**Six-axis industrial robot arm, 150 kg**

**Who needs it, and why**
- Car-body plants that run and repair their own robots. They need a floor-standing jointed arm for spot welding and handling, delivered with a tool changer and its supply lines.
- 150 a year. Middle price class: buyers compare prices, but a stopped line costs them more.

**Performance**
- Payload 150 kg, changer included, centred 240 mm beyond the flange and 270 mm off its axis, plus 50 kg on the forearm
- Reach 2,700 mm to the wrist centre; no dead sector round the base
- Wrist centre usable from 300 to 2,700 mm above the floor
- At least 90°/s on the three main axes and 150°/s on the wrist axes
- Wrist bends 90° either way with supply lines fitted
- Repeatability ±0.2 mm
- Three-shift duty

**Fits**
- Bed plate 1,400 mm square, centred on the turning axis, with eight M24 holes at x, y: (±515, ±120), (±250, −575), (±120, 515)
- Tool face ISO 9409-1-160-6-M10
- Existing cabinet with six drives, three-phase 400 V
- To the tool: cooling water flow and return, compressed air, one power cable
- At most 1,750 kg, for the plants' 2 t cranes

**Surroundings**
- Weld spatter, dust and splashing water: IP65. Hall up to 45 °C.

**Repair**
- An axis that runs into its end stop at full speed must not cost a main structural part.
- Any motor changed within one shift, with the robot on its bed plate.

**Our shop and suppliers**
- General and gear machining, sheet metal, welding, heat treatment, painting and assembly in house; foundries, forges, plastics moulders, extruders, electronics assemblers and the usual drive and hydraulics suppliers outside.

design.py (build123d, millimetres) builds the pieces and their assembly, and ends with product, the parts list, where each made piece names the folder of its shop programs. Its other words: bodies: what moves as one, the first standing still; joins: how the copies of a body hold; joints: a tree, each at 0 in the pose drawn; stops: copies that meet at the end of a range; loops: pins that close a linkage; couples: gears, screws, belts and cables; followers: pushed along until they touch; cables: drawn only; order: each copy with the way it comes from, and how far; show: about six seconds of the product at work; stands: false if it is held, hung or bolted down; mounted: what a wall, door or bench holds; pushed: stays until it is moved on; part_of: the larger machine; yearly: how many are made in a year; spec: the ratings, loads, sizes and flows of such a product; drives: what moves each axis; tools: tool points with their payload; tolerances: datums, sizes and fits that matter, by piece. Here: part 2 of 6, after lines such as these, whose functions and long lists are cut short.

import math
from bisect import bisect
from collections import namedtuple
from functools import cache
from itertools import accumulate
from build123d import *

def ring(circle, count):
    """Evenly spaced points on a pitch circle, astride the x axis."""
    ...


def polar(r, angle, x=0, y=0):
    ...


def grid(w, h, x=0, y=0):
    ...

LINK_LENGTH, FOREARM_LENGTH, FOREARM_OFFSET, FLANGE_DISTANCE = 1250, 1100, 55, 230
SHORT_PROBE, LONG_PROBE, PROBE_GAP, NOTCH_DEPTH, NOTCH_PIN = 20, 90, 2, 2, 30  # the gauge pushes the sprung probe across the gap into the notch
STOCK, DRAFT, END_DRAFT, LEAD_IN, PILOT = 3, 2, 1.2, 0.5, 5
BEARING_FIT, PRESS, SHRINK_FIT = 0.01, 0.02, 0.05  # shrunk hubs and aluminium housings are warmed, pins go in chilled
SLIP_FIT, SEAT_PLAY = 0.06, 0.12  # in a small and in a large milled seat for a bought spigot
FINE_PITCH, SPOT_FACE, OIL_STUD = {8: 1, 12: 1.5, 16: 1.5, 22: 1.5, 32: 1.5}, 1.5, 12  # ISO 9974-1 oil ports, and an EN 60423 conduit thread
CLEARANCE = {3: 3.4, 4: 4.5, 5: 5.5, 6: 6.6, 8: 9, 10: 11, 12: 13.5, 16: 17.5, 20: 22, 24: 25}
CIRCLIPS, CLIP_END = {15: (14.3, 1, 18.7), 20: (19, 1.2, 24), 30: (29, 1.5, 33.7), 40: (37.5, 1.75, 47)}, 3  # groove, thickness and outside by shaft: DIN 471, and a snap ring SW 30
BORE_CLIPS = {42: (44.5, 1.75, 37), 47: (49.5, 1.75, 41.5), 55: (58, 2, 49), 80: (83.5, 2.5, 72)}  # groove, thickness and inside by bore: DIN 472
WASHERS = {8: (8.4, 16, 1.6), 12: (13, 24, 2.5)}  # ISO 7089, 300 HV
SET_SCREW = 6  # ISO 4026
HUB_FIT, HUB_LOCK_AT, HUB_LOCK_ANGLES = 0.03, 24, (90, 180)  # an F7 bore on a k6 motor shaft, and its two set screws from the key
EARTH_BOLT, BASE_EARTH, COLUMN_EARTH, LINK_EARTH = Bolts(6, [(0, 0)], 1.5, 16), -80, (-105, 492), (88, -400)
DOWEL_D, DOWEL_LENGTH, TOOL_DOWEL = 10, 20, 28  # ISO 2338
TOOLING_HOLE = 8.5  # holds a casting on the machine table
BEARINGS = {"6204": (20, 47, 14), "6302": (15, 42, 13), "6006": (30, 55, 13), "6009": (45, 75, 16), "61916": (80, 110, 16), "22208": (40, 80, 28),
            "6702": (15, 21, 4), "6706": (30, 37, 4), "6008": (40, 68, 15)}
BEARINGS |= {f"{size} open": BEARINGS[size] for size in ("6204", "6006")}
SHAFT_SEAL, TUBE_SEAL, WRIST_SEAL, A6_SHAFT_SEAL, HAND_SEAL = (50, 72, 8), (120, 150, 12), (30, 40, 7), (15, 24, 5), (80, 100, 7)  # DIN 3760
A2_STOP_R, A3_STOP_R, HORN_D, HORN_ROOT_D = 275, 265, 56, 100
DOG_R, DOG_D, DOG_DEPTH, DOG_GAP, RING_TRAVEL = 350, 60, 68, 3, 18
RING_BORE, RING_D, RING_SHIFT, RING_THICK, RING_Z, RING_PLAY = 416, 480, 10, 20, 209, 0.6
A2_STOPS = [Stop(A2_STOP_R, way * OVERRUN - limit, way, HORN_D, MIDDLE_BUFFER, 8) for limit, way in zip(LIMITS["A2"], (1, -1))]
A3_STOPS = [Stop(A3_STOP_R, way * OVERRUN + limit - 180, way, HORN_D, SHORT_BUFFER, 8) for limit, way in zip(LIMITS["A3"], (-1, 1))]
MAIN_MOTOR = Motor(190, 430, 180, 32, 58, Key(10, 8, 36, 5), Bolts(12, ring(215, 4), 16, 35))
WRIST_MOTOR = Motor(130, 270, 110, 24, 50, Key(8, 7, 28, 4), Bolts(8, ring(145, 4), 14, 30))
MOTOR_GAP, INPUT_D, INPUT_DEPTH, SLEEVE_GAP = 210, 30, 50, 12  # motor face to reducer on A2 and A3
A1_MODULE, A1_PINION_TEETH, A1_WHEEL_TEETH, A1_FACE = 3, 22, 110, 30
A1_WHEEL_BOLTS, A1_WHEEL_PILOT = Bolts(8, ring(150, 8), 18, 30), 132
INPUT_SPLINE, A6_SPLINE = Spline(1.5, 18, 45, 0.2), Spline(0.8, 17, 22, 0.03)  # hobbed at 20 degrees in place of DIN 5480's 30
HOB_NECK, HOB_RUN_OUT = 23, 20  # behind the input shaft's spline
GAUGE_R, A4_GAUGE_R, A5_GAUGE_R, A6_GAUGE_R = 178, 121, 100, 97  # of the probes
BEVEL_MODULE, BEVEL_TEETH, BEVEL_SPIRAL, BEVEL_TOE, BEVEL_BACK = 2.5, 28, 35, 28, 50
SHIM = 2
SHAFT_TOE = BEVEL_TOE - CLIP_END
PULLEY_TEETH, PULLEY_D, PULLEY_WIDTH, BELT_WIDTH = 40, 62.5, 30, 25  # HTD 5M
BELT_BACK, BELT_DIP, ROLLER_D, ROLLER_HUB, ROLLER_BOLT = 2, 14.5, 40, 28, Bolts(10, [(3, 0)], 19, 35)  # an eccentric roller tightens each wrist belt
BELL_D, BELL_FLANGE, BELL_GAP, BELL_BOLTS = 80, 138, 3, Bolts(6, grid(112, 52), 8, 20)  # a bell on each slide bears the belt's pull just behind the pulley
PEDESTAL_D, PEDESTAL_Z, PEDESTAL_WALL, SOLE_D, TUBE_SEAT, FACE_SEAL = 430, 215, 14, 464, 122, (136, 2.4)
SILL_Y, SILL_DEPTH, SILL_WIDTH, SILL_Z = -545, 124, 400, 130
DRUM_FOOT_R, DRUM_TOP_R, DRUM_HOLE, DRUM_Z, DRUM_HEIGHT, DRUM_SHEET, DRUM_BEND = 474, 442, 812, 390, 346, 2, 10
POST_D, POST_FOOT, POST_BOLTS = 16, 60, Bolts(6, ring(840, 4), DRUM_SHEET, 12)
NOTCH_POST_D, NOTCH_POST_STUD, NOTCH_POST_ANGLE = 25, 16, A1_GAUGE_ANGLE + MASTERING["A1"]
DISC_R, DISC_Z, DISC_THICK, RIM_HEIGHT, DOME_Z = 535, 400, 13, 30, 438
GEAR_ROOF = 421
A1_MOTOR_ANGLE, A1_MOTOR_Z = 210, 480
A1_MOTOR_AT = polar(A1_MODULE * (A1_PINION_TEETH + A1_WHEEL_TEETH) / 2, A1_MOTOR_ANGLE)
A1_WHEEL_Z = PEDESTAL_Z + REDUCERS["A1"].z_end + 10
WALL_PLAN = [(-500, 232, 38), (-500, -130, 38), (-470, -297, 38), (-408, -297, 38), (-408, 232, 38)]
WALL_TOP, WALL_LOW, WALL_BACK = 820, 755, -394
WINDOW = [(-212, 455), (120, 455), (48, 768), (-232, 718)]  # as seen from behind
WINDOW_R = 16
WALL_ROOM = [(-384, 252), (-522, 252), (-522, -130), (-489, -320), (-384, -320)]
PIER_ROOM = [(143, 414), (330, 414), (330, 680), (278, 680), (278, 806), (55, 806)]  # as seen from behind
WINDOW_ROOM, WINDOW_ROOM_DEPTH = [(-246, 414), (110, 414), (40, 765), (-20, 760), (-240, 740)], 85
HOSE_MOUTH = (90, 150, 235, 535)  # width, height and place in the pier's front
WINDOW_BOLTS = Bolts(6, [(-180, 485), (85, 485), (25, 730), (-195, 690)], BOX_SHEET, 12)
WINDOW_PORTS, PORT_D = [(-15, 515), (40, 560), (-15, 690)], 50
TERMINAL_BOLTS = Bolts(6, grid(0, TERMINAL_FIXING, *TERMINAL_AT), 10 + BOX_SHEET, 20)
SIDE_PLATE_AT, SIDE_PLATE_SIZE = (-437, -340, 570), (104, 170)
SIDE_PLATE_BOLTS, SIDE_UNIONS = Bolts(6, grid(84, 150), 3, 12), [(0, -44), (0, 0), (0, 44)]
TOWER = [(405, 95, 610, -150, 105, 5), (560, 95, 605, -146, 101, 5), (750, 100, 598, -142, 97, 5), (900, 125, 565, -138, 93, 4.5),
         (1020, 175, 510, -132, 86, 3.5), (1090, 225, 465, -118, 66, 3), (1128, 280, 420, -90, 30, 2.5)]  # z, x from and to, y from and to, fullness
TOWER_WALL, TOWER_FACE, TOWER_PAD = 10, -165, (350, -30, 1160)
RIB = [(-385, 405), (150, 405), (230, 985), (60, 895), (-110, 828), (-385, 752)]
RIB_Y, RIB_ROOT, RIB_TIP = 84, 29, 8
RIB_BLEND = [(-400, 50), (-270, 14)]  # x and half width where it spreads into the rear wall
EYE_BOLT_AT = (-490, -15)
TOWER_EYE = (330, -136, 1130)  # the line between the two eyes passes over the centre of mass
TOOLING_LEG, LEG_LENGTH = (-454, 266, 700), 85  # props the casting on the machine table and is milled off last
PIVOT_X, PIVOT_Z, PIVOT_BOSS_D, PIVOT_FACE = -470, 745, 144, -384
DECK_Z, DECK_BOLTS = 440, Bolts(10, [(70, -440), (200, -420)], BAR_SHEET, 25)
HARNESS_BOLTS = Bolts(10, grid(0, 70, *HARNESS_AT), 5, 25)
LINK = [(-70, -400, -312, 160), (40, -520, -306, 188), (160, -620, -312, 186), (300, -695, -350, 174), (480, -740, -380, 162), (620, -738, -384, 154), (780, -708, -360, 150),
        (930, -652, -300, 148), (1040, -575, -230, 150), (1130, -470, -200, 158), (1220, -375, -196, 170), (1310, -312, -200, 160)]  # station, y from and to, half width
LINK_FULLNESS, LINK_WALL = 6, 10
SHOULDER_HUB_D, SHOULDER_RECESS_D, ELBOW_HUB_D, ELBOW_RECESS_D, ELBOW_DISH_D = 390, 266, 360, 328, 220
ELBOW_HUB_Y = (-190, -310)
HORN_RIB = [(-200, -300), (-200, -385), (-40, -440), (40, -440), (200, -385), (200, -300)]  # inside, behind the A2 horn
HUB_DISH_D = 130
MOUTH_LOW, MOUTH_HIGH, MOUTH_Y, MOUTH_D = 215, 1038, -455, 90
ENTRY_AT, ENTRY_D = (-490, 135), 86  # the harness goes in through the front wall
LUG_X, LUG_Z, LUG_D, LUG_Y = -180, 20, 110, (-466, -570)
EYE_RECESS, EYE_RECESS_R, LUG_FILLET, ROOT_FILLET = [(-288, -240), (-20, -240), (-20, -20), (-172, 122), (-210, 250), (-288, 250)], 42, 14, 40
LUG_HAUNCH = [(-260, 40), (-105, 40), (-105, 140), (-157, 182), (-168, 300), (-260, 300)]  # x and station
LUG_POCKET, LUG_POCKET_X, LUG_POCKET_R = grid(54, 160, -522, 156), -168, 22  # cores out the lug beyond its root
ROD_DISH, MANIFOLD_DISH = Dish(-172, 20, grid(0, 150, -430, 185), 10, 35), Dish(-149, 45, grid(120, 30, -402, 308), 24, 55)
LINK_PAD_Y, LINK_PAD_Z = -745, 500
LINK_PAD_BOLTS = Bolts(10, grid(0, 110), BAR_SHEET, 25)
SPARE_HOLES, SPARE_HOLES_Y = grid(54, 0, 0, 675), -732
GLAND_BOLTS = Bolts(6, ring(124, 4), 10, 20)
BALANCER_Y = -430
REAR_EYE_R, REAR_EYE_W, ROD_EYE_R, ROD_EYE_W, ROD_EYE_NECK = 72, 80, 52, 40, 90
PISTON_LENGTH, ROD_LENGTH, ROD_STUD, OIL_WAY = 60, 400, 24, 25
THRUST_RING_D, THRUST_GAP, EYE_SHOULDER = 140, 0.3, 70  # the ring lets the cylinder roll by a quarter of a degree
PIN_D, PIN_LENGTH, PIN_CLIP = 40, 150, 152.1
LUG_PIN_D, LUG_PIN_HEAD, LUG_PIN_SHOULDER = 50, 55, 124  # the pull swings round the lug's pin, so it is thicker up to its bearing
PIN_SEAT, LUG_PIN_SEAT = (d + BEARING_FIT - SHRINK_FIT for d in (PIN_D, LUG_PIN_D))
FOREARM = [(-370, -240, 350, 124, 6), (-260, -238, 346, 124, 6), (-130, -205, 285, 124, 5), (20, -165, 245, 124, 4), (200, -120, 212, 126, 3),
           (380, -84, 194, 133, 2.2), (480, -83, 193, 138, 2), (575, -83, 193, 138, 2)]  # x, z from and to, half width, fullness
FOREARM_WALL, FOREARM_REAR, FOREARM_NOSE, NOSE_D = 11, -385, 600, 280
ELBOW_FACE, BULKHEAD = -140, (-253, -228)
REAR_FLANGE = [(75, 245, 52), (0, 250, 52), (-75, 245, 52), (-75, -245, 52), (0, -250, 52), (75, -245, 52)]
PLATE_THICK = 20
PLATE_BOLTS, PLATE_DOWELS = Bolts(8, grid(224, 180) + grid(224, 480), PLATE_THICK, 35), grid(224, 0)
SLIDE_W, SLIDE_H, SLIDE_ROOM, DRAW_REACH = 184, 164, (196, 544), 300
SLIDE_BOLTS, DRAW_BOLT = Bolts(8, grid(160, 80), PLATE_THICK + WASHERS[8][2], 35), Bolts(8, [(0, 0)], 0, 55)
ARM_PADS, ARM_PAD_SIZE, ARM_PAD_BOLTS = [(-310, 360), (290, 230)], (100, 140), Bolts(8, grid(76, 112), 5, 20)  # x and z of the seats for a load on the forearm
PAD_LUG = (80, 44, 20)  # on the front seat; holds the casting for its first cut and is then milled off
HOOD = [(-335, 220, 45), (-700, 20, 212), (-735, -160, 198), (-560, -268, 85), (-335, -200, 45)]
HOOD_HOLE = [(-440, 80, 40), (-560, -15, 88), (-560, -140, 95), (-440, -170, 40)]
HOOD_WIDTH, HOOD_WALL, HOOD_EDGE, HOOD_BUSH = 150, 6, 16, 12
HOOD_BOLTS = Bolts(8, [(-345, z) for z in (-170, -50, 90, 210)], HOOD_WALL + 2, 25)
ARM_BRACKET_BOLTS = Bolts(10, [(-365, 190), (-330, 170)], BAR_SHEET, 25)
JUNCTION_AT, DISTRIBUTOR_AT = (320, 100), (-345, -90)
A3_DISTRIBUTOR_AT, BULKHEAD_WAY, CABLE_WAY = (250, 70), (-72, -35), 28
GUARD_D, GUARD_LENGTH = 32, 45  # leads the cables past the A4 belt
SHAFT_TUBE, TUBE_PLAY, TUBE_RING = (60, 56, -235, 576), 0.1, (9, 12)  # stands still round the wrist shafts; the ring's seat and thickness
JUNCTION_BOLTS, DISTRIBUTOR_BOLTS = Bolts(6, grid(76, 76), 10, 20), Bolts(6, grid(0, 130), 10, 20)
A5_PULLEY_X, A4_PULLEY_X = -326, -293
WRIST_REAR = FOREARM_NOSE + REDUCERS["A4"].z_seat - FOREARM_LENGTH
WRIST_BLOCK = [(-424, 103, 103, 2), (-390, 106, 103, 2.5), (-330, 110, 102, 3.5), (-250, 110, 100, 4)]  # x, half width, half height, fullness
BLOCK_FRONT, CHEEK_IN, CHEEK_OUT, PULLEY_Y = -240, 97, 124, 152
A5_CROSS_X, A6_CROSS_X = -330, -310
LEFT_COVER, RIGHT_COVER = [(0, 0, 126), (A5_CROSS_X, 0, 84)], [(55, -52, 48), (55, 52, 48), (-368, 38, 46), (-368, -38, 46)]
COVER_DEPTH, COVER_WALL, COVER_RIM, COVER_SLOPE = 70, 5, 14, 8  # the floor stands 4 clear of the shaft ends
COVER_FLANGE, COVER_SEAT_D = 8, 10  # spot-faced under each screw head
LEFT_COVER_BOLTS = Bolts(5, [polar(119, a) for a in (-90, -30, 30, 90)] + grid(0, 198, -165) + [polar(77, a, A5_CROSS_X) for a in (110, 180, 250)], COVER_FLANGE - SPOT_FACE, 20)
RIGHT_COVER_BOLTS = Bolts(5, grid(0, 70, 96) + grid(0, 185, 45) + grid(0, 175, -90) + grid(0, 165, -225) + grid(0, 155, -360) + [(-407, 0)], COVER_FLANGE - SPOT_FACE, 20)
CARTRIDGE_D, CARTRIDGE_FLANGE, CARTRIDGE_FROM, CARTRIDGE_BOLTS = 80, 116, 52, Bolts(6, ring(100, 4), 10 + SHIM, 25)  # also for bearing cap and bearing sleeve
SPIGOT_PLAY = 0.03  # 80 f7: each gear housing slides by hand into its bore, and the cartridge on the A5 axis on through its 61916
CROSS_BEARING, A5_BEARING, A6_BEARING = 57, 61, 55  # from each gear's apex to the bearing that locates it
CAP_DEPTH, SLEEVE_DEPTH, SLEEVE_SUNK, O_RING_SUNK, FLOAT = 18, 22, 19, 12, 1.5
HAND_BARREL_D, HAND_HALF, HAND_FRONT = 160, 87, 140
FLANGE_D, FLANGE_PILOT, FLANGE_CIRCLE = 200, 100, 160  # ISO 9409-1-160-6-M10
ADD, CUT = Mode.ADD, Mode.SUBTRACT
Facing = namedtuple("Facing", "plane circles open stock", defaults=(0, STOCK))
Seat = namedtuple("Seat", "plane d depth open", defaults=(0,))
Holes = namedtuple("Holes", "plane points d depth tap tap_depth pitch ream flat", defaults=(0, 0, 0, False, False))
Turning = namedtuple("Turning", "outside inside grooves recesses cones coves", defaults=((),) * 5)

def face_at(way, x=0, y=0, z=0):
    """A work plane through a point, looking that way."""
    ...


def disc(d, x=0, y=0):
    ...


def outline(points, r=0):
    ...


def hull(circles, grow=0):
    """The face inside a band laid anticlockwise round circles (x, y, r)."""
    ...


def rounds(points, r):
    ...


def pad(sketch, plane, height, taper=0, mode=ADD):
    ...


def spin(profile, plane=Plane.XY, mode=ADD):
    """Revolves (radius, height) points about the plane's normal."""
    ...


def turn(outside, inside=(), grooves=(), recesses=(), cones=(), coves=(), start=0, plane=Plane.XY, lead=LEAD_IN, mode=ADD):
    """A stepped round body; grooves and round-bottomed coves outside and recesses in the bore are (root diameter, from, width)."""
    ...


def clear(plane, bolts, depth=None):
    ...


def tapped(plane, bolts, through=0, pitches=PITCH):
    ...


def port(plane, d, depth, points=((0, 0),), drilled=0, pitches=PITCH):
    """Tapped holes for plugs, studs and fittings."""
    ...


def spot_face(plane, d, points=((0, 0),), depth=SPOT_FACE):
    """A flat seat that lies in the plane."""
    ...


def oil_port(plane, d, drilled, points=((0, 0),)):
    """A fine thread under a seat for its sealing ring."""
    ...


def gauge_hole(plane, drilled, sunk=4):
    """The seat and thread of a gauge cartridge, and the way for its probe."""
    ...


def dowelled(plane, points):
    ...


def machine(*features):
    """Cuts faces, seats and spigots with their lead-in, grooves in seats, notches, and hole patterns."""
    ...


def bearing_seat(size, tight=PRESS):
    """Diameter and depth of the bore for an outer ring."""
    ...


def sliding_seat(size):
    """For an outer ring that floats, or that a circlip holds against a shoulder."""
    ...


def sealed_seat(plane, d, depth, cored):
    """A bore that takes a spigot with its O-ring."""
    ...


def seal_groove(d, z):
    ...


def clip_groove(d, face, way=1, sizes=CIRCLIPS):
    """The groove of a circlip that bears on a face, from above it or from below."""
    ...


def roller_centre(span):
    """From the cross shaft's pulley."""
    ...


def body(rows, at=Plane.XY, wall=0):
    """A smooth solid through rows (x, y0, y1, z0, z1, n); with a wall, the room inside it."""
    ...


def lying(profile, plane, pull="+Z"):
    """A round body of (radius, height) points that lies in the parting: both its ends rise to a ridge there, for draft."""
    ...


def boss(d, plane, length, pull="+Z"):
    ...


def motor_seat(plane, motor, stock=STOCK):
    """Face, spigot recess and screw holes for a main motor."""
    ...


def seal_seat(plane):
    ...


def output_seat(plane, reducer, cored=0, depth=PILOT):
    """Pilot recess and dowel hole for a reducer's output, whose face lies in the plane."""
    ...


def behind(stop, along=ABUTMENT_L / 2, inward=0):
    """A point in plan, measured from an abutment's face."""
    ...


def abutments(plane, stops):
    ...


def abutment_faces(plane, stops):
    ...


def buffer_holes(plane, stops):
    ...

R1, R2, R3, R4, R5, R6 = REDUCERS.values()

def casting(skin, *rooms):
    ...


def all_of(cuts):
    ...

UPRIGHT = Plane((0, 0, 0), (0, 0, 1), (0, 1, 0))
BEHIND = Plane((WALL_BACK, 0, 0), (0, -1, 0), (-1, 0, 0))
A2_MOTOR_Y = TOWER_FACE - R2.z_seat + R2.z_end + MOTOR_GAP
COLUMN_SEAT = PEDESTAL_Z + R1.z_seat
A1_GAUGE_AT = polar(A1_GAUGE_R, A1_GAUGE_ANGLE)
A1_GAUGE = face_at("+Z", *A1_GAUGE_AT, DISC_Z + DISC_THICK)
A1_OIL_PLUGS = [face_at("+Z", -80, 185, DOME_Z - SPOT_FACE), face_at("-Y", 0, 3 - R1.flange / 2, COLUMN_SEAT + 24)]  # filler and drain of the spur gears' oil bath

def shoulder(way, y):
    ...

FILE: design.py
@cache
def column_skin():
    up = face_at("+Z", z=DISC_Z)
    with BuildPart() as wall:
        pad(hull(WALL_PLAN), up, WALL_TOP - DISC_Z, 1.5)
        pad(outline([(20, WALL_TOP), (290, WALL_LOW), (290, WALL_TOP + 10), (20, WALL_TOP + 10)]), face_at("+X", -600), 300, mode=CUT)
        fillet([e for e in wall.edges() if e.bounding_box().min.Z > WALL_LOW - 5], 14)
    with BuildPart() as rib:
        pad(outline(RIB), face_at("-Y", y=RIB_Y + RIB_ROOT), 2 * RIB_ROOT)
        pad(outline([(RIB_Y - RIB_ROOT / 2, DISC_Z), (RIB_Y + RIB_ROOT / 2, DISC_Z), (RIB_Y + RIB_TIP / 2, 990), (RIB_Y - RIB_TIP / 2, 990)]), face_at("+X", -500), 900, mode=Mode.INTERSECT)
    with BuildPart() as blend:
        pad(outline([(x, RIB_Y - w) for x, w in RIB_BLEND] + [(x, RIB_Y + w) for x, w in RIB_BLEND[::-1]]), up, WALL_TOP - DISC_Z, 1.5)
        pad(outline(RIB), face_at("-Y", y=2 * RIB_Y), 2 * RIB_Y, mode=Mode.INTERSECT)
    with BuildPart() as skin:
        middle = (0, 0, DISC_R)
        pad(hull([(555, -105, 70), (555, 60, 70), middle, (*A1_GAUGE_AT, 26), (-500, -130, 46), (-470, -297, 46), middle]), up, DISC_THICK, 10)
        spin([(DISC_R - 24, DISC_Z + 5), (DISC_R - 4, DISC_Z + 5), (DISC_R - 10, DISC_Z + RIM_HEIGHT), (DISC_R - 18, DISC_Z + RIM_HEIGHT)])
        spin([(0, COLUMN_SEAT - STOCK), (R1.flange / 2 - 2, COLUMN_SEAT - STOCK), (R1.flange / 2, DISC_Z), (R1.flange / 2 - 10, DISC_Z + DISC_THICK), (245, DOME_Z), (0, DOME_Z)])
        pad(disc(262, *A1_MOTOR_AT), up, A1_MOTOR_Z + STOCK - DISC_Z, DRAFT)
        for bolts in (DECK_BOLTS, HARNESS_BOLTS):
            pad(hull(rounds(bolts.points, 22)), up, DECK_Z + STOCK - DISC_Z, DRAFT)
        add(wall.part)
        pad(disc(PIVOT_BOSS_D), face_at("+Y", PIVOT_X, PIVOT_FACE - STOCK, PIVOT_Z), 70)
        pad(disc(PIVOT_BOSS_D), face_at("+Y", PIVOT_X, PIVOT_FACE - STOCK + 70, PIVOT_Z), 60, 25)
        pad(outline(grid(SIDE_PLATE_SIZE[0] + 6, SIDE_PLATE_SIZE[1] + 6), 10), face_at("+Y", *SIDE_PLATE_AT).offset(-STOCK), 35)
        add(rib.part)
        add(blend.part)
        pad(hull([(DOG_R, 0, 52), (250, 0, 40)]), -up, DISC_Z - COLUMN_SEAT + STOCK, DRAFT)
        pad(disc(30), face_at("+Y", *TOOLING_LEG).offset(-16), 16 + LEG_LENGTH)
        add(body(TOWER, UPRIGHT))
        pad(hull([c for stop in A2_STOPS for c in ((0, 0, 240), (*behind(stop), 38))]), shoulder("-Y", TOWER_FACE + 42), 42 + STOCK)
        abutments(shoulder("-Y", TOWER_FACE), A2_STOPS)
        pad(disc(470), shoulder("+Y", TOWER_FACE + 42), 50, 12)
        pad(disc(262), shoulder("-Y", A2_MOTOR_Y + STOCK), 50)
        pad(outline(grid(110, 80), 15), face_at("+Z", *TOWER_PAD).offset(-40), 40 + STOCK, DRAFT)
        pad(disc(63), face_at("+Z", *TOWER_EYE).offset(-155), 155 + STOCK, END_DRAFT)
        pad(disc(DOG_D - 2 * STOCK, DOG_R), face_at("+Z", z=COLUMN_SEAT - STOCK), DOG_DEPTH, DRAFT, CUT)
    return skin.part


@cache
def column_rooms():
    with BuildPart() as gears:
        r = R1.spigot / 2 - STOCK
        spin([(0, 290), (r - 2, 290), (r, COLUMN_SEAT - STOCK), (r, COLUMN_SEAT + 22), (r + 6, COLUMN_SEAT + 26), (r + 28, COLUMN_SEAT + 33), (r + 42, COLUMN_SEAT + 35), (r + 42, DISC_Z), (r + 10, GEAR_ROOF), (64, GEAR_ROOF), (62, 480), (0, 480)])
        spin([(0, 380), (44, 380), (44, 414), (108, 414), (114, 420), (114, 442), (106, 450), (44, 450), (42, 520), (0, 520)], face_at("+Z", *A1_MOTOR_AT))
    with BuildPart() as tower:
        add(body([(DISC_Z + DISC_THICK + 1, *TOWER[0][1:]), *TOWER[1:-1]], UPRIGHT, TOWER_WALL))
        spin([(0, DISC_Z), (300, DISC_Z), (250, GEAR_ROOF + 13), (0, GEAR_ROOF + 13)], mode=CUT)
        pad(hull([(DOG_R, 0, 58), (230, 0, 50)]), face_at("+Z", z=DISC_Z), 30, 10, CUT)
        pad(disc(476), shoulder("-Y", TOWER_FACE + 38), 60, mode=CUT)
        pad(disc(256), shoulder("+Y", A2_MOTOR_Y - 38), 60, mode=CUT)
        pad(disc(R2.spigot - 2 * STOCK), shoulder("-Y", -60), 140)
        pad(disc(56), shoulder("+Y", 0), A2_MOTOR_Y + 30)
    with BuildPart() as window:
        pad(outline(WALL_ROOM, 20), face_at("+Z", z=DISC_Z), WALL_TOP - DISC_Z, 1.5)
        pad(outline(PIER_ROOM, 12), BEHIND, 200, mode=Mode.INTERSECT)
        pad(outline(WINDOW_ROOM, 20), BEHIND, WINDOW_ROOM_DEPTH)
        pad(outline(WINDOW, WINDOW_R), BEHIND, 170)
        pad(outline(grid(*HOSE_MOUTH), 40), BEHIND.offset(-50), 70)
        pad(disc(PIN_D - 2 * STOCK), face_at("+Y", PIVOT_X, PIVOT_FACE - 20, PIVOT_Z), 140)
        pad(outline(grid(56, 130), 26), face_at("+Y", *SIDE_PLATE_AT).offset(-30), 70)
    return gears.part, tower.part, window.part


def column_cuts():
    under, motor, dog = face_at("-Z", z=COLUMN_SEAT), face_at("+Z", *A1_MOTOR_AT, A1_MOTOR_Z), face_at("-Z", DOG_R, 0, COLUMN_SEAT)
    right, left, pivot = shoulder("-Y", TOWER_FACE), shoulder("+Y", A2_MOTOR_Y), face_at("-Y", PIVOT_X, PIVOT_FACE, PIVOT_Z)
    deck, side, top = face_at("+Z", z=DECK_Z), face_at("-Y", *SIDE_PLATE_AT), face_at("+Z", *TOWER_PAD)
    return {
        "tooling": [Holes(face_at("+Z", z=DISC_Z + DISC_THICK), [(x, y) for x in (-240, -140, -40) for y in (-420, 420)] + grid(100, 0, 150, 420), TOOLING_HOLE, DISC_THICK + 1),
                    Holes(face_at("+Y", y=RIB_Y + RIB_ROOT / 2), [(x, z) for x in (-260, -160, -60, 40) for z in (-560, -700)], TOOLING_HOLE, RIB_ROOT)],
        "underside": [Facing(under, [(0, 0, 295)], 460), *sealed_seat(under, R1.spigot + SEAT_PLAY, 25, 465), tapped(under, R1.case), Seat(face_at("-Z", z=GEAR_ROOF), *TUBE_SEAL[1:], 118),
                      Facing(dog, [(-65, 0, 50), (0, 0, 55)]), Seat(dog, DOG_D - SHRINK_FIT, DOG_DEPTH)],
        "deck": [*motor_seat(motor, MAIN_MOTOR), *[f for b in (DECK_BOLTS, HARNESS_BOLTS) for f in (Facing(deck, rounds(b.points, 25)), tapped(deck, b))]],
        "crown": [Facing(top, rounds(grid(90, 60), 15)), Facing(face_at("+Z", *TOWER_EYE), [(0, 0, 31)])],
        "shoulder": [Facing(right, [(0, 0, 242)], 350), *sealed_seat(right, R2.spigot + SEAT_PLAY, 42, 355), tapped(right, R2.case), *abutment_faces(right, A2_STOPS)],
        "pivot": [Facing(pivot, [(0, 0, 73)], 28, 5), Seat(pivot, PIN_SEAT, 96, 28), Facing(side, rounds(grid(SIDE_PLATE_SIZE[0] - 12, SIDE_PLATE_SIZE[1] - 12), 12)), tapped(side, SIDE_PLATE_BOLTS)],
        "motor side": motor_seat(left, MAIN_MOTOR) + seal_seat(left),
        "leg": [Facing(face_at("+Y", *TOOLING_LEG), [(0, 0, 18)], 0, LEG_LENGTH)],
        "jig": [*oil_port(A1_OIL_PLUGS[0], 16, 22), *oil_port(A1_OIL_PLUGS[1], 16, 52), *buffer_holes(right, A2_STOPS), port(A1_GAUGE, 8, DISC_THICK),
                port(face_at("+Z", *EYE_BOLT_AT, WALL_TOP), 24, 36), port(face_at("+Z", *TOWER_EYE), 24, 36),
                tapped(BEHIND, WINDOW_BOLTS), Holes(BEHIND, WINDOW_PORTS, PORT_D, 34), tapped(BEHIND, TERMINAL_BOLTS), tapped(BEHIND, EARTH_BOLT._replace(points=[COLUMN_EARTH]))],
    }


def make_column():
    with BuildPart() as column:
        add(casting(column_skin(), *column_rooms()))
        machine(*all_of(column_cuts()))
    return column.part


# ---------------------------------------------------------------- link arm
ALONG_LINK = Plane((0, 0, 0), (0, 0, 1), (-1, 0, 0))
SHOULDER_OUT, ELBOW_OUT = TOWER_FACE - R2.z_seat, ELBOW_FACE - R3.z_seat
HORNS = [(A2_STOP_R, TOWER_FACE - 12, -365), (LINK_LENGTH - A3_STOP_R, ELBOW_FACE - 12, -305)]  # station, tip, root
LINK_GAUGES = [face_at("-Y", 0, out + r.z_nose - PROBE_GAP - LONG_PROBE, z - GAUGE_R) for out, r, z in ((SHOULDER_OUT, R2, 0), (ELBOW_OUT, R3, LINK_LENGTH))]


def link_rows(rows):
    return [(s, y0, y1, -w, w, LINK_FULLNESS) for s, y0, y1, w in rows]


def dish_wall(dish, wall=0):
    """Cuts a dish into the rear wall, or with a wall its bulge out of the room behind."""
    slope = math.radians(dish.slope)
    mouth = hull(rounds(dish.centres, dish.r), dish.depth * math.tan(slope) + wall / math.cos(slope))
    with BuildPart() as hollow:
        pad(mouth, face_at("+X", dish.floor - dish.depth), dish.depth + wall, dish.slope)
        fillet(hollow.faces().sort_by(Axis.X)[-1].edges(), LUG_FILLET + wall)
    add(hollow.part, mode=CUT)


@cache
def link_skin():
    with BuildPart() as skin:
        add(body(link_rows(LINK), ALONG_LINK))
        boss(SHOULDER_HUB_D, face_at("-Y", y=SHOULDER_OUT + PILOT + STOCK), 62, "+X")
        r, length = ELBOW_HUB_D / 2, ELBOW_HUB_Y[0] - ELBOW_HUB_Y[1]
        lying([(r, -STOCK), (r, length - 10), (r - 3, length - 3), (r - 25, length)], face_at("-Y", 0, ELBOW_HUB_Y[0], LINK_LENGTH), "+X")
        with BuildPart() as lug:
            pad(hull([(LUG_X, LUG_Z, LUG_D / 2), (-135, 210, 48)]), face_at("-Y", y=LUG_Y[0] + 10), LUG_Y[0] - LUG_Y[1] + 10)
            fillet(lug.faces().sort_by(Axis.Y)[0].edges(), 14)
        for station, tip, root in HORNS:
            spin([(0, -STOCK - 1), (HORN_D / 2, -STOCK), (HORN_D / 2, 40), (HORN_ROOT_D / 2, tip - root), (0, tip - root)], face_at("-Y", 0, tip, station))
        for _, z in LINK_PAD_BOLTS.points:
            boss(40, face_at("+Y", 0, LINK_PAD_Y - STOCK, LINK_PAD_Z + z), 25, "+X")
        for gauge, length in zip(LINK_GAUGES, (70, 90)):
            boss(26, -gauge.offset(2), length, "+X")
        dish_wall(ROD_DISH)
        dish_wall(MANIFOLD_DISH)
    return skin.part


@cache
def link_rooms():
    with BuildPart() as room:
        add(body(link_rows(LINK[2:9]), ALONG_LINK, LINK_WALL))
        pad(disc(2000), face_at("+Z", z=MOUTH_HIGH - 16), 100, mode=CUT)
        for _, z in LINK_PAD_BOLTS.points:
            pad(disc(36), face_at("+Y", 0, LINK_PAD_Y, LINK_PAD_Z + z), 32, 10, CUT)
        pad(outline(LUG_HAUNCH, 30), face_at("-Y"), -LINK_PAD_Y, mode=CUT)
        pad(outline(HORN_RIB), face_at("+Z", z=A2_STOP_R - 9), 18, mode=CUT)
        dish_wall(MANIFOLD_DISH, LINK_WALL)
        pad(disc(MOUTH_D, 0, MOUTH_Y), face_at("+Z", z=MOUTH_HIGH - 60), 70)
        pad(outline(grid(170, 170, 0, MOUTH_Y - 20), 40), face_at("+Z", z=40), MOUTH_LOW - 40)
        elbow_floor, shoulder_floor = face_at("-Y", y=ELBOW_OUT - R3.output.grip - STOCK), face_at("-Y", y=SHOULDER_OUT - R2.output.grip - STOCK)
        pad(hull([(0, LINK_LENGTH, ELBOW_RECESS_D / 2), *rounds(grid(200, 0, 0, MOUTH_HIGH + 20), 20)]), elbow_floor, 330)
        pad(disc(ELBOW_DISH_D), face_at("+Y", 0, elbow_floor.origin.Y, LINK_LENGTH), 22, 35)
        with BuildPart() as screws:
            pad(disc(SHOULDER_RECESS_D), shoulder_floor, 300)
            fillet(screws.faces().sort_by(Axis.Y)[-1].edges(), LUG_FILLET - 1)
        pad(disc(HUB_DISH_D), -shoulder_floor, 14, 30)
        pad(outline([(-348, 10), (-348, 200), (-585, 200), (-560, 140), (-460, 10)], 12), face_at("+X", -25), 188)
        pad(disc(ENTRY_D), face_at("+X", 150, *ENTRY_AT), 50)
        pad(disc(LUG_PIN_D - 2 * STOCK, LUG_X, LUG_Z), shoulder_floor, 300)
        with BuildPart() as pocket:
            pad(outline(LUG_POCKET, LUG_POCKET_R), face_at("+X", LUG_POCKET_X), -LUG_POCKET_X)
            fillet(pocket.faces().sort_by(Axis.X)[0].edges(), LUG_FILLET)
        with BuildPart() as recess:
            pad(outline(EYE_RECESS, EYE_RECESS_R), shoulder_floor, shoulder_floor.origin.Y - LUG_Y[0])
            fillet(recess.faces().sort_by(Axis.Y)[0].edges(), LUG_FILLET)
            fillet(recess.faces().sort_by(Axis.Y)[-1].edges(), ROOT_FILLET)
    with BuildPart() as socket:
        pad(disc(R3.out - 2 * STOCK), face_at("+Y", 0, ELBOW_OUT + STOCK, LINK_LENGTH), 75)
        pad(disc(HUB_DISH_D), face_at("-Y", 0, ELBOW_OUT + STOCK, LINK_LENGTH), 11, 30)
    with BuildPart() as dish:
        turn([(HUB_DISH_D, 36)], start=-15, plane=face_at("+Y", y=SHOULDER_OUT), lead=8)
    return room.part, socket.part, dish.part


def link_cuts():
    low, high = face_at("+Y", y=SHOULDER_OUT), face_at("+Y", 0, ELBOW_OUT, LINK_LENGTH)
    low_out, high_out = face_at("-Y", y=SHOULDER_OUT - R2.output.grip), face_at("-Y", 0, ELBOW_OUT - R3.output.grip, LINK_LENGTH)
    lug, outer, deep = face_at("-Y", LUG_X, LUG_Y[1], LUG_Z), face_at("-Y", 0, LINK_PAD_Y, LINK_PAD_Z), ELBOW_HUB_Y[0] - ELBOW_OUT
    spare = face_at("-Y", y=SPARE_HOLES_Y + STOCK)
    return {
        "tooling": [Holes(plane.offset(-8), points, TOOLING_HOLE, 28) for plane, points in ((low, ring(80, 6)), (high, [(0, 0)]))],
        "joint faces": [Facing(low.offset(PILOT), [(0, 0, 200)], 120, 8), *output_seat(low, R2, 120), clear(low, R2.output, 50),
                        Facing(high.offset(deep), [(0, 0, 194)], 295, 7), *output_seat(high, R3, 295, deep), Facing(high, [(0, 0, 150)], 120), clear(high, R3.output, 45),
                        *[Facing(face_at("+Y", 0, tip, station), [(0, 0, HORN_D / 2 + 4)], 0, 5) for station, tip, _ in HORNS]],
        "shoulder screws": [Facing(low_out, [(0, 0, 118)], 120)],
        "elbow screws": [Facing(high_out, [(0, 0, 150)], 200)],
        "lug": [Seat(lug, LUG_PIN_HEAD + 1, 10, 38), Seat(lug.offset(-10), LUG_PIN_SEAT, 95, 38)],
        "pads": [Facing(outer, rounds(LINK_PAD_BOLTS.points, 24), 0, 4), tapped(outer, LINK_PAD_BOLTS)],
        "jig": [tapped(face_at("+Z", 0, MOUTH_Y, MOUTH_HIGH), GLAND_BOLTS, 16), tapped(face_at("+Z", *LINK_EARTH, MOUTH_HIGH), EARTH_BOLT, 16),
                spot_face(spare, 20, SPARE_HOLES, 5), port(spare, 8, LINK_WALL, SPARE_HOLES),
                *[h for gauge in LINK_GAUGES for h in (*gauge_hole(gauge, 30), Holes(-gauge.offset(-LONG_PROBE), [(0, 0)], 7, LONG_PROBE - 25))]],
    }


def make_link_arm():
    with BuildPart() as link:
        add(casting(link_skin(), *link_rooms()))
        machine(*all_of(link_cuts()))
    return link.part


# ---------------------------------------------------------------- forearm
ALONG_ARM = Plane((0, 0, 0), (1, 0, 0), (0, -1, 0))
A3_MOTOR_Y = ELBOW_OUT + R3.z_end + MOTOR_GAP

A3_EARS = [[(0.65 * x, 0.65 * y, 60), (x, y, 38)] for x, y in map(behind, A3_STOPS)]
RIGHT_PADS = [rounds(ARM_BRACKET_BOLTS.points, 17), rounds(grid(70, 70, *JUNCTION_AT), 16), rounds(grid(30, 120, *DISTRIBUTOR_AT), 18)]
LEFT_PADS = [rounds(HOOD_BOLTS.points[::3], 22), rounds(grid(30, 120, *A3_DISTRIBUTOR_AT), 18)[::-1]]
PAD_TOPS = [face_at("+Z", x, 0, z) for x, z in ARM_PADS]
DRAW_SEATS = [face_at(way, FOREARM_REAR + PLATE_THICK / 2, 0, FOREARM_OFFSET).offset(DRAW_REACH) for way in ("+Z", "-Z")]
GUARD_SEAT = face_at("-X", BULKHEAD[0], *BULKHEAD_WAY)


def on_a4(way, x):
    return face_at(way, x, 0, FOREARM_OFFSET)


@cache
def forearm_skin():
    right, left, depth = face_at("-Y"), face_at("+Y"), STOCK - ELBOW_FACE
    with BuildPart() as rear:
        pad(hull(REAR_FLANGE), on_a4("+X", FOREARM_REAR - 8), 30)
        pad(hull(REAR_FLANGE), on_a4("+X", FOREARM_REAR + 22), 40, 35)
        pad(outline([(FOREARM_REAR - 5, 0), (FOREARM_REAR - 2, -150), (0, -150), (0, 150), (FOREARM_REAR - 2, 150)]), face_at("+Z", z=-400), 900, mode=Mode.INTERSECT)
    with BuildPart() as skin:
        add(body([(x, z0, z1, -w, w, n) for x, z0, z1, w, n in FOREARM], ALONG_ARM))
        add(rear.part)
        lying([(NOSE_D / 2 - 12, -45), (NOSE_D / 2, -30), (NOSE_D / 2, 2)], on_a4("+X", FOREARM_NOSE), "+Y")
        r = R3.flange / 2 + 2
        spin([(0, depth), (r, depth), (r + 5, 0), (r - 5, -35), (r - 40, -85), (134, -A3_MOTOR_Y + 8), (132, -A3_MOTOR_Y - STOCK), (0, -A3_MOTOR_Y - STOCK)], right)
        for circles in RIGHT_PADS + A3_EARS:
            pad(hull(circles, 3), right, depth, 1.5)
        for circles in A3_EARS:
            pad(hull([(x, -y, r) for x, y, r in circles], 3), left, 30, 35)
        abutments(right.offset(-ELBOW_FACE), A3_STOPS)
        for circles in LEFT_PADS:
            pad(hull([(x, -y, r) for x, y, r in circles], 3), left, A3_MOTOR_Y + STOCK, 1.5)
        for x, z in ARM_PADS:
            for way in ("-Y", "+Y"):
                pad(outline(grid(ARM_PAD_SIZE[0] + 4, 70), 5), face_at(way, x, 0, z - 30), ARM_PAD_SIZE[1] / 2, 1.5)
        x, z = ARM_PADS[1]
        pad(outline(grid(PAD_LUG[0], PAD_LUG[1] + 10), 8), face_at("-Y", x, 0, z + PAD_LUG[1] / 2 - 5), PAD_LUG[2], DRAFT)
    return skin.part


@cache
def forearm_rooms():
    with BuildPart() as room:
        add(body([(x, z0, z1, -w, w, n) for x, z0, z1, w, n in FOREARM], ALONG_ARM, FOREARM_WALL))
        spin([(0, 0), (450, 0), (450, FOREARM_WALL), (65, FOREARM_WALL), (50, BULKHEAD[1] - BULKHEAD[0]), (0, BULKHEAD[1] - BULKHEAD[0])], on_a4("+X", BULKHEAD[0]), CUT)
        pad(disc(900), on_a4("-X", FOREARM_REAR + 25), 100, mode=CUT)
        pad(disc(900), on_a4("+X", FOREARM_NOSE - 32), 100, mode=CUT)
        pad(disc(456), face_at("-Y", y=ELBOW_FACE + 32), 60, mode=CUT)
        for circles in A3_EARS:
            pad(hull(circles), face_at("-Y", y=ELBOW_FACE + 32), 60, mode=CUT)
        pad(disc(256), face_at("+Y", y=A3_MOTOR_Y - 36), 60, mode=CUT)
        r = R3.spigot / 2 - STOCK
        spin([(0, 186), (r, 180), (r, 108), (205, 108), (218, 95), (222, 0), (212, -32), (180, -76), (140, -99), (28, -99), (28, -175), (0, -176)], face_at("-Y"))
        boss(R4.spigot - 2 * STOCK, on_a4("+X", FOREARM_NOSE - 50), 110, "+Y")
        pad(disc(SHAFT_TUBE[0] - 2 * STOCK), on_a4("+X", BULKHEAD[0] - 5), 40)
        pad(outline(grid(*SLIDE_ROOM), 38), on_a4("-X", FOREARM_REAR + 32), 60)
    return (room.part,)


JUNCTION = face_at("-Y", JUNCTION_AT[0], ELBOW_FACE, JUNCTION_AT[1])
DISTRIBUTORS = [face_at("-Y", DISTRIBUTOR_AT[0], ELBOW_FACE, DISTRIBUTOR_AT[1]), face_at("+Y", A3_DISTRIBUTOR_AT[0], A3_MOTOR_Y, A3_DISTRIBUTOR_AT[1])]


def forearm_cuts():
    right, left = face_at("-Y", y=ELBOW_FACE), face_at("+Y", y=A3_MOTOR_Y)
    rear, nose, bulkhead = on_a4("-X", FOREARM_REAR), on_a4("+X", FOREARM_NOSE), on_a4("-X", BULKHEAD[0])
    hood = HOOD_BOLTS._replace(points=[(x, -z) for x, z in HOOD_BOLTS.points])
    pad_top = lambda way, side, lug: [Facing(face_at(way, x, -0.5 * side, z), rounds(grid(ARM_PAD_SIZE[0] + 4, high, 0, -side * (10 + high / 2)), 10), 0, ARM_PAD_SIZE[1] / 2 + 1)
                                      for (x, z), high in zip(ARM_PADS, (0, lug))]
    return {
        "tooling": [Holes(face_at("+Y"), grid(50, 0, ARM_PADS[1][0], 12 - ARM_PADS[1][1] - PAD_LUG[1]), TOOLING_HOLE, PAD_LUG[2] + 1),
                    Holes(left.offset(11), MAIN_MOTOR.bolts.points, TOOLING_HOLE, 50), Holes(bulkhead, ring(160, 4), TOOLING_HOLE, FOREARM_WALL + 1)],
        "elbow side": [Facing(right, [(0, 0, 238)], 335), *sealed_seat(right, R3.spigot + SEAT_PLAY, 34, 335), tapped(right, R3.case), *[Facing(right, [(x, y, r + 4) for x, y, r in c]) for c in RIGHT_PADS],
                       *abutment_faces(right, A3_STOPS), *pad_top("-Y", -1, PAD_LUG[1] - 16), tapped(right, ARM_BRACKET_BOLTS),
                       tapped(JUNCTION, JUNCTION_BOLTS), tapped(DISTRIBUTORS[0], DISTRIBUTOR_BOLTS)],
        "motor side": [*motor_seat(left, MAIN_MOTOR, 11), *seal_seat(left), *[Facing(left, [(x, -z, r + 4) for x, z, r in c]) for c in LEFT_PADS], tapped(left, hood),
                       tapped(DISTRIBUTORS[1], DISTRIBUTOR_BOLTS), *pad_top("+Y", 1, 0)],
        "nose": [Facing(nose, [(0, 0, 146)], 195, 6), *sealed_seat(nose, R4.spigot + SEAT_PLAY, 34, 195), tapped(nose, R4.case)],
        "rear": [Facing(rear, [(x, y, r + 5) for x, y, r in REAR_FLANGE], 180, 6), tapped(rear, PLATE_BOLTS), dowelled(rear, PLATE_DOWELS),
                 Seat(bulkhead, *bearing_seat("6009"), 50), Seat(bulkhead.offset(-BEARINGS["6009"][2]), SHAFT_TUBE[0] + TUBE_PLAY, 10, 50),
                 *[Facing(rear.offset(-PLATE_THICK), rounds(grid(80, 0, 0, side * (DRAW_REACH + 10)), 10), 0, PLATE_THICK) for side in (-1, 1)]],
        "jig": [*buffer_holes(right, A3_STOPS), port(GUARD_SEAT, GUARD_D, 14, drilled=27, pitches=FINE_PITCH), *[clear(seat, DRAW_BOLT, 32) for seat in DRAW_SEATS], *[tapped(top, ARM_PAD_BOLTS, 26) for top in PAD_TOPS],
                *[Holes(plane, [(0, 0)], CABLE_WAY, 46) for plane in (JUNCTION, *DISTRIBUTORS)]],
    }


def make_forearm():
    with BuildPart() as forearm:
        add(casting(forearm_skin(), *forearm_rooms()))
        machine(*all_of(forearm_cuts()))
    return forearm.part


@cache
def hood_body(wall=0):
    """The hood's outside, or with a wall the air inside it."""
    half = HOOD_WIDTH / 2 - wall
    with BuildPart() as hood:
        pad(hull(HOOD, -wall), Plane.XY, half, DRAFT)
        pad(hull([(x, -y, r) for x, y, r in HOOD_HOLE[::-1]], wall + half * math.tan(math.radians(DRAFT))), face_at("-Z", z=half), half, DRAFT, CUT)
        fillet(hood.faces().sort_by(Axis.Z)[-1].edges(), HOOD_EDGE - wall)
        mirror(about=Plane.XY)
    return hood.part


def hood_cuts():
    x, y, r = HOOD[1]
    vent = Plane((*polar(r, 100, x, y), 0), z_dir=(*polar(1, 100), 0))
    near, far = face_at("+Z", z=HOOD_WIDTH / 2), Plane((0, 0, -HOOD_WIDTH / 2), (1, 0, 0), (0, 0, -1))
    return [clear(near, HOOD_BOLTS)._replace(d=HOOD_BUSH), Holes(far, [(x, -y) for x, y in HOOD_BOLTS.points], 25, HOOD_WALL + 2), Holes(vent, [(0, 0)], 50, 2 * HOOD_WALL)]


def make_rear_hood():
    with BuildPart() as hood:
        add(hood_body())
        add(hood_body(HOOD_WALL), mode=CUT)
        machine(*hood_cuts())
    return hood.part


# ---------------------------------------------------------------- wrist
A4_GAUGE = face_at("+X", WRIST_REAR - R4.z_nose + PROBE_GAP + SHORT_PROBE, 0, -A4_GAUGE_R)
A5_GAUGE = face_at("+Y", -A5_GAUGE_R, NOTCH_PIN - CHEEK_OUT + PROBE_GAP + SHORT_PROBE)
FLANGE_THICK, FLANGE_HUB = FLANGE_DISTANCE - HAND_FRONT - R6.z_seat + PILOT, 10
A6_GAUGE = face_at("-X", FLANGE_DISTANCE - FLANGE_THICK + FLANGE_HUB - PROBE_GAP - LONG_PROBE, 0, A6_GAUGE_R)
SLEEVE_X, CAP_X = WRIST_REAR + SLEEVE_SUNK + SLEEVE_DEPTH, BLOCK_FRONT - CAP_DEPTH  # their ends toward the gears
WRIST_PLUG, HAND_PLUG = face_at("+Z", A5_CROSS_X, 0, 100), face_at("-X", SPOT_FACE - HAND_BARREL_D / 2)  # each fills a room of mitre gears and, turned down, drains it


@cache
def wrist_skin():
    with BuildPart() as skin:
        add(body([(x, -w, w, -h, h, n) for x, w, h, n in WRIST_BLOCK]))
        boss(210, face_at("+X", WRIST_REAR - PILOT - 2), 14)
        pad(outline(grid(26, 34), 6), face_at("-Z", WRIST_REAR + 3), A4_GAUGE_R + 13, END_DRAFT)
        with BuildPart():
            pad(outline([(BLOCK_FRONT - 14, -101), (BLOCK_FRONT + 2, -101), (BLOCK_FRONT + 5, 0), (BLOCK_FRONT + 2, 101), (BLOCK_FRONT - 14, 101), (BLOCK_FRONT - 90, 0)]), face_at("-Y", y=112), 224)
        for side, circles in ((1, LEFT_COVER), (-1, RIGHT_COVER)):
            with BuildPart():
                pad(hull(circles), face_at("-Y", y=200), 400)
                lens = [(CHEEK_IN, 0), (CHEEK_IN + 3, -130), (CHEEK_OUT + 2, -130), (CHEEK_OUT + 5, 0), (CHEEK_OUT + 2, 130), (CHEEK_IN + 3, 130)]
                pad(outline([(side * y, z) for y, z in lens]), face_at("+X", -500), 700, mode=Mode.INTERSECT)
    return skin.part


@cache
def wrist_rooms():
    with BuildPart() as gears:
        boss(CARTRIDGE_D - 2 * STOCK, face_at("+X", WRIST_REAR - 45), 275)
        boss(CARTRIDGE_D - 2 * STOCK, face_at("+Y", A5_CROSS_X), CHEEK_OUT + 40)
        boss(CARTRIDGE_D - 2 * STOCK, face_at("-Y", A6_CROSS_X), CHEEK_OUT + 40)
        pad(outline(grid(130, 88), 20), face_at("+X", SLEEVE_X), 116)
    with BuildPart() as left:
        boss(R5.nose - 2 * STOCK, face_at("+Y", y=CHEEK_IN - 30), 95)
    with BuildPart() as right:
        boss(CARTRIDGE_D - 2 * STOCK, face_at("-Y", y=30 - CHEEK_IN), 95)
    return gears.part, left.part, right.part


def wrist_cuts():
    left, right = face_at("+Y", y=CHEEK_OUT), face_at("-Y", y=-CHEEK_OUT)
    rear, front = face_at("-X", WRIST_REAR), face_at("+X", BLOCK_FRONT)
    cartridge = lambda plane, depth: [*sealed_seat(plane, CARTRIDGE_D, depth, 68), tapped(plane, CARTRIDGE_BOLTS)]
    roller = lambda plane, x: tapped(plane, ROLLER_BOLT._replace(points=[(x / 2 + a, roller_centre(-x)[1] + b) for a, b in ROLLER_BOLT.points]))
    sunk = BLOCK_FRONT - WRIST_REAR - R4.output.grip + WASHERS[R4.output.d][2]
    return {
        "tooling": [Holes(front.offset(STOCK), grid(168, 188), CLEARANCE[6], 30)],
        "left cheek": [Facing(left, [(x, y, r + 4) for x, y, r in LEFT_COVER], 0, 5), *sealed_seat(left, R5.nose, 28, 150), tapped(left, R5.case, 27), tapped(left, LEFT_COVER_BOLTS), roller(left, A5_CROSS_X),
                       *cartridge(face_at("+Y", A5_CROSS_X, CHEEK_OUT), 72)],
        "right cheek": [Facing(right, [(x, y, r + 4) for x, y, r in RIGHT_COVER], 0, 5), tapped(right, RIGHT_COVER_BOLTS), roller(right, A6_CROSS_X),
                        *cartridge(right, 28), dowelled(right, [(-A5_GAUGE_R, 0)])._replace(depth=NOTCH_PIN), *cartridge(face_at("-Y", A6_CROSS_X, -CHEEK_OUT), 72)],
        "rear": [Facing(rear.offset(PILOT), [(0, 0, A4_GAUGE_R + 17)], 0, 6), *output_seat(rear, R4, 0),
                 Seat(rear, CARTRIDGE_FLANGE + 2, SLEEVE_SUNK, 50), *cartridge(rear.offset(-SLEEVE_SUNK), SLEEVE_DEPTH + 1), clear(rear, R4.output, 90)],
        "front": [Facing(front, rounds(grid(110, 170), 20), 0, 5), *cartridge(front, 30), Holes(front, R4.output.points, 25, sunk, flat=True), clear(front, R4.output, 100)],
        "jig": [*gauge_hole(A4_GAUGE, 20), *oil_port(WRIST_PLUG, 16, 60)],
    }


def make_wrist_body():
    with BuildPart() as wrist:
        add(casting(wrist_skin(), *wrist_rooms()))
        machine(*all_of(wrist_cuts()))
    return wrist.part


@cache
def hand_skin():
    with BuildPart() as skin:
        boss(HAND_BARREL_D, face_at("+Y", y=-HAND_HALF - STOCK), 2 * (HAND_HALF + STOCK))
        r = R6.flange / 2
        lying([(72, 0), (76, 85), (r, 115), (r, HAND_FRONT + STOCK)], face_at("+X"))
        pad(outline(grid(36, 28), 4), face_at("+Z", HAND_FRONT - 15, 0, 70), A6_GAUGE_R - 58, END_DRAFT)
        for x in (-A5_GAUGE_R, -HAND_BARREL_D / 2 - 4):
            boss(26, face_at("+Y", x, -HAND_HALF - STOCK), 20)
    return skin.part


@cache
def hand_rooms():
    with BuildPart() as room:
        r = R6.spigot / 2 - STOCK
        lying([(34, -58), (52, -45), (54, 60), (r, 100), (r, HAND_FRONT + 45)], face_at("+X"))
        boss(HAND_SEAL[1] - 8, face_at("-Y"), HAND_HALF + 40)
        turn([(HAND_BARREL_D - 26, 57)], start=-58, plane=face_at("+Y"), lead=8)
    return (room.part,)


def hand_cuts():
    left, right, front = face_at("+Y", y=HAND_HALF - PILOT), face_at("-Y", y=-HAND_HALF), face_at("+X", HAND_FRONT)
    return {
        "drive side": [Facing(left.offset(PILOT), [(0, 0, 84)], 0, 5), *output_seat(left, R5), tapped(left, R5.output)],
        "bearing side": [Facing(right, [(0, 0, 84)], 90, 5), Facing(right, [(4 - A5_GAUGE_R, 0, 21)], 0, 5), Seat(right, *bearing_seat("61916"), 86),
                         Seat(right.offset(-BEARINGS["61916"][2]), HAND_SEAL[1], HAND_SEAL[2] + 1, 86)],
        "front": [Facing(front, [(0, 0, 98)], 120, 5), Facing(front, [(0, A6_GAUGE_R, 21)], 0, 5), *sealed_seat(front, R6.spigot, 22, 120), tapped(front, R6.case)],
        "jig": [*oil_port(HAND_PLUG, 16, 26), *gauge_hole(A5_GAUGE, 18), *gauge_hole(A6_GAUGE, 32, 10)],
    }


def make_tilting_housing():
    with BuildPart() as hand:
        add(casting(hand_skin(), *hand_rooms()))
        machine(*all_of(hand_cuts()))
    return hand.part


def cover_skin(circles):
    with BuildPart() as skin:
        pad(hull(circles, 2 - COVER_RIM), face_at("+Z", z=-STOCK), COVER_DEPTH + STOCK, COVER_SLOPE)
        fillet(skin.faces().sort_by(Axis.Z)[-1].edges(), 10)
        pad(hull(circles), face_at("+Z", z=-STOCK), COVER_FLANGE + STOCK, DRAFT)
    return skin.part


def cover_room(circles):
    mouth = hull(circles, 2 - COVER_RIM - COVER_WALL)
    with BuildPart() as room:
        pad(mouth, face_at("+Z", z=-STOCK), COVER_DEPTH - COVER_WALL + STOCK, COVER_SLOPE)
        fillet(room.faces().sort_by(Axis.Z)[-1].edges(), 10 - COVER_WALL)
        pad(mouth, face_at("-Z", z=-STOCK), 25, COVER_SLOPE)
    return room.part


def cover_cuts(circles, bolts):
    return {"tooling": [clear(face_at("+Z", z=COVER_FLANGE), bolts, COVER_FLANGE + STOCK + 1)], "rim": [Facing(face_at("-Z"), [(x, y, r + 4) for x, y, r in circles])],
            "screw seats": [spot_face(face_at("+Z", z=bolts.grip), COVER_SEAT_D, bolts.points)]}


def make_left_cover():
    with BuildPart() as cover:
        add(casting(cover_skin(LEFT_COVER), cover_room(LEFT_COVER)))
        machine(*all_of(cover_cuts(LEFT_COVER, LEFT_COVER_BOLTS)))
    return cover.part


def make_right_cover():
    with BuildPart() as cover:
        add(casting(cover_skin(RIGHT_COVER), cover_room(RIGHT_COVER)))
        machine(*all_of(cover_cuts(RIGHT_COVER, RIGHT_COVER_BOLTS)))
    return cover.part


# ================================================================ turned pieces
def tip(module, teeth):
    return module * (teeth + 2)


MOTOR_FACE_X, WRIST_SLEEVE_GAP = FOREARM_REAR - PLATE_THICK, 8
POST_LENGTH = DRUM_Z - DRUM_SHEET - POST_FOOT
INPUT_LENGTH = MOTOR_GAP - SLEEVE_GAP + INPUT_DEPTH
PINION_LENGTH = A1_MOTOR_Z - SLEEVE_GAP - A1_WHEEL_Z + 1
CARTRIDGE_TO = CHEEK_OUT + CARTRIDGE_BOLTS.grip
CROSS_D, (CROSS_SEAT, CROSS_WIDTH) = BEARINGS["6204"][0], sliding_seat("6204")
BEVEL_KEY, PULLEY_KEY, PULLEY_TO = (BEVEL_TOE + BEVEL_BACK) / 2, PULLEY_Y + PULLEY_WIDTH / 2, PULLEY_Y + PULLEY_WIDTH
# Pinion, input shafts, stub shafts and coupling slide onto the keyed motor shafts by hand, down to the floor of their bores, so that no force passes a motor's bearings.
# A centre screw holds the pinion, and two set screws each of the others.
MAIN_BORE, WRIST_BORE = [(m.shaft + HUB_FIT, m.shaft_length - gap) for m, gap in ((MAIN_MOTOR, SLEEVE_GAP), (WRIST_MOTOR, WRIST_SLEEVE_GAP))]
INPUT_LAND, INPUT_NECK = 80, INPUT_LENGTH - INPUT_SPLINE.length - HOB_RUN_OUT
RELIEF = 0.2
CROSS_SHOULDER, CROSS_SEAL = CROSS_BEARING + CROSS_WIDTH, CARTRIDGE_TO - CROSS_WIDTH - WRIST_SEAL[2] - 2
# The lips run on tracks that are induction-hardened to 55 HRC and plunge-ground without lead, to DIN 3760; threads and key seats stay soft.
SEAL_TRACKS = {"input shaft": (4, HUB_LOCK_AT - SET_SCREW), "cross shaft": (CROSS_SEAL - SHAFT_TOE - 3, CROSS_SEAL - SHAFT_TOE + WRIST_SEAL[2])}  # from and to
CAP_LENGTH, CAP_SEAT = CAP_DEPTH + CARTRIDGE_BOLTS.grip, A6_CROSS_X + A6_BEARING - CAP_X
SLEEVE_LENGTH, SLEEVE_SEAT = SLEEVE_DEPTH + CARTRIDGE_BOLTS.grip, SLEEVE_X - A5_CROSS_X + A5_BEARING
CAP_CLIP, SLEEVE_SHOULDER = CAP_SEAT + BEARINGS["6302"][2], SLEEVE_SEAT + BEARINGS["6006"][2]
ROD_FROM = ROD_STUD + 4
ROD_TO = ROD_FROM + ROD_LENGTH
STUB_X = FOREARM_REAR + WRIST_SLEEVE_GAP
DOG_LENGTH = COLUMN_SEAT + DOG_DEPTH - RING_Z + 4
NOTCH_POST_LENGTH = A1_GAUGE.origin.Z - SHORT_PROBE - PROBE_GAP - NOTCH_PIN + DOWEL_LENGTH / 2 - SILL_Z
THRUST_THICK = PIVOT_FACE - BALANCER_Y - REAR_EYE_W / 2 - THRUST_GAP


STUB_SEATS = {"a4 stub shaft": A4_PULLEY_X - STUB_X, "a5 stub shaft": A5_PULLEY_X - STUB_X}  # the shoulder for the pulley


def stub(name):
    end = STUB_SEATS[name] + PULLEY_WIDTH
    length = end + CLIP_END + 1
    journal, _, width = BEARINGS["6008"]
    return Turning([(journal + 6, STUB_SEATS[name] - BELL_GAP - width), (journal, STUB_SEATS[name]), (INPUT_D, length)], [WRIST_BORE, (0, length)], [clip_groove(INPUT_D, end)])


def bell(pulley_x):
    """From its nose; its spigot has play in the slide's bore, so that it centres on its bearing before it is screwed tight."""
    reach = pulley_x - BELL_GAP - FOREARM_REAR - PLATE_THICK
    return Turning([(BELL_D, reach - BELL_BOLTS.grip), (BELL_FLANGE, reach), (WRIST_MOTOR.spigot - SEAT_PLAY, reach + PILOT)], [(sliding_seat("6008")[0], reach + PILOT)])


def gear_housing(depth, inside, clip, cones=()):
    """A spigot with its O-ring under a flange, from the end toward the gear."""
    return Turning([(CARTRIDGE_D - SPIGOT_PLAY, depth + SHIM), (CARTRIDGE_FLANGE, depth + CARTRIDGE_BOLTS.grip)], inside, [seal_groove(CARTRIDGE_D, depth - O_RING_SUNK)], [clip], cones)


def bore_groove(size, face, way):
    return clip_groove(BEARINGS[size][1], face, way, BORE_CLIPS)


def stub_key(name):
    return STUB_SEATS[name] + PULLEY_WIDTH / 2


def shifted(sizes, start):
    return [(d, end - start) for d, end in sizes]


TURNED = {  # outside and inside as (diameter, up to), grooves as (root, from, width)
    "cable tube": Turning([(132, 6), (TUBE_SEAT + 0.09, 41), (TUBE_SEAL[0], 276)], [(110, 276)], cones=[276]),
    "drum post": Turning([(10, 14), (POST_D, 14 + POST_LENGTH)], (), [(7.7, 10, 4)]),
    "notch post": Turning([(NOTCH_POST_STUD, 18), (NOTCH_POST_D, 18 + NOTCH_POST_LENGTH)], (), [(13, 14, 4)]),
    "stop dog": Turning([(DOG_D, DOG_LENGTH)]),
    "a1 wheel": Turning([(tip(A1_MODULE, A1_WHEEL_TEETH), A1_FACE)], [(A1_WHEEL_PILOT, A1_WHEEL_BOLTS.grip), (290, A1_FACE)]),
    "a1 pinion": Turning([(50, PINION_LENGTH - A1_FACE - 2), (tip(A1_MODULE, A1_PINION_TEETH), PINION_LENGTH)], [MAIN_BORE, (0, PINION_LENGTH)]),
    "input shaft": Turning([(SHAFT_SEAL[0], INPUT_LAND), (36, INPUT_NECK), (INPUT_D - RELIEF, INPUT_LENGTH)], [MAIN_BORE, (0, INPUT_LENGTH)],
                           [(HOB_NECK, INPUT_NECK, HOB_RUN_OUT)], cones=[INPUT_LAND]),
    "a4 stub shaft": stub("a4 stub shaft"),
    "a5 stub shaft": stub("a5 stub shaft"),
    "a4 bell": bell(A4_PULLEY_X),
    "a5 bell": bell(A5_PULLEY_X),
    "a6 coupling": Turning([(39, 65)], [WRIST_BORE, (0, 65)]),  # slides off the A6 shaft's spline with its motor
    "bearing cap": gear_housing(CAP_DEPTH, [(36, CAP_SEAT), (sliding_seat("6302")[0], CAP_LENGTH)], bore_groove("6302", CAP_CLIP, 1)),
    "bearing sleeve": gear_housing(SLEEVE_DEPTH, [(sliding_seat("6006")[0], SLEEVE_SHOULDER), (49, SLEEVE_SHOULDER + 3), (36, SLEEVE_LENGTH - WRIST_SEAL[2]), (WRIST_SEAL[1], SLEEVE_LENGTH)],
                                   bore_groove("6006", SLEEVE_SEAT, -1)),
    "cartridge": gear_housing(CHEEK_OUT - CARTRIDGE_FROM, shifted([(CROSS_SEAT, CROSS_SHOULDER), (41, CROSS_SEAL - 4), (36, CROSS_SEAL), (WRIST_SEAL[1], CARTRIDGE_TO - CROSS_WIDTH - FLOAT), (CROSS_SEAT, CARTRIDGE_TO)], CARTRIDGE_FROM),
                              bore_groove("6204", CROSS_BEARING - CARTRIDGE_FROM, -1), [0]),
    "cross shaft": Turning(shifted([(CROSS_D, CROSS_SHOULDER), (WRIST_SEAL[0], CARTRIDGE_TO - CROSS_WIDTH), (CROSS_D, PULLEY_TO + CLIP_END)], SHAFT_TOE), (),
                           [clip_groove(CROSS_D, CLIP_END, -1), clip_groove(CROSS_D, PULLEY_TO - SHAFT_TOE)], cones=[CROSS_SHOULDER - SHAFT_TOE]),
    "tube ring": Turning([(R4.spigot + SEAT_PLAY + 0.09, TUBE_RING[1])], [(SHAFT_TUBE[0] + TUBE_PLAY, TUBE_RING[0]), (SHAFT_TUBE[1], TUBE_RING[1])]),
    "tool flange": Turning([(140, FLANGE_HUB), (FLANGE_D, FLANGE_THICK)], [(R6.out, PILOT), (40, PILOT + R6.output.grip), (FLANGE_PILOT, FLANGE_THICK)]),
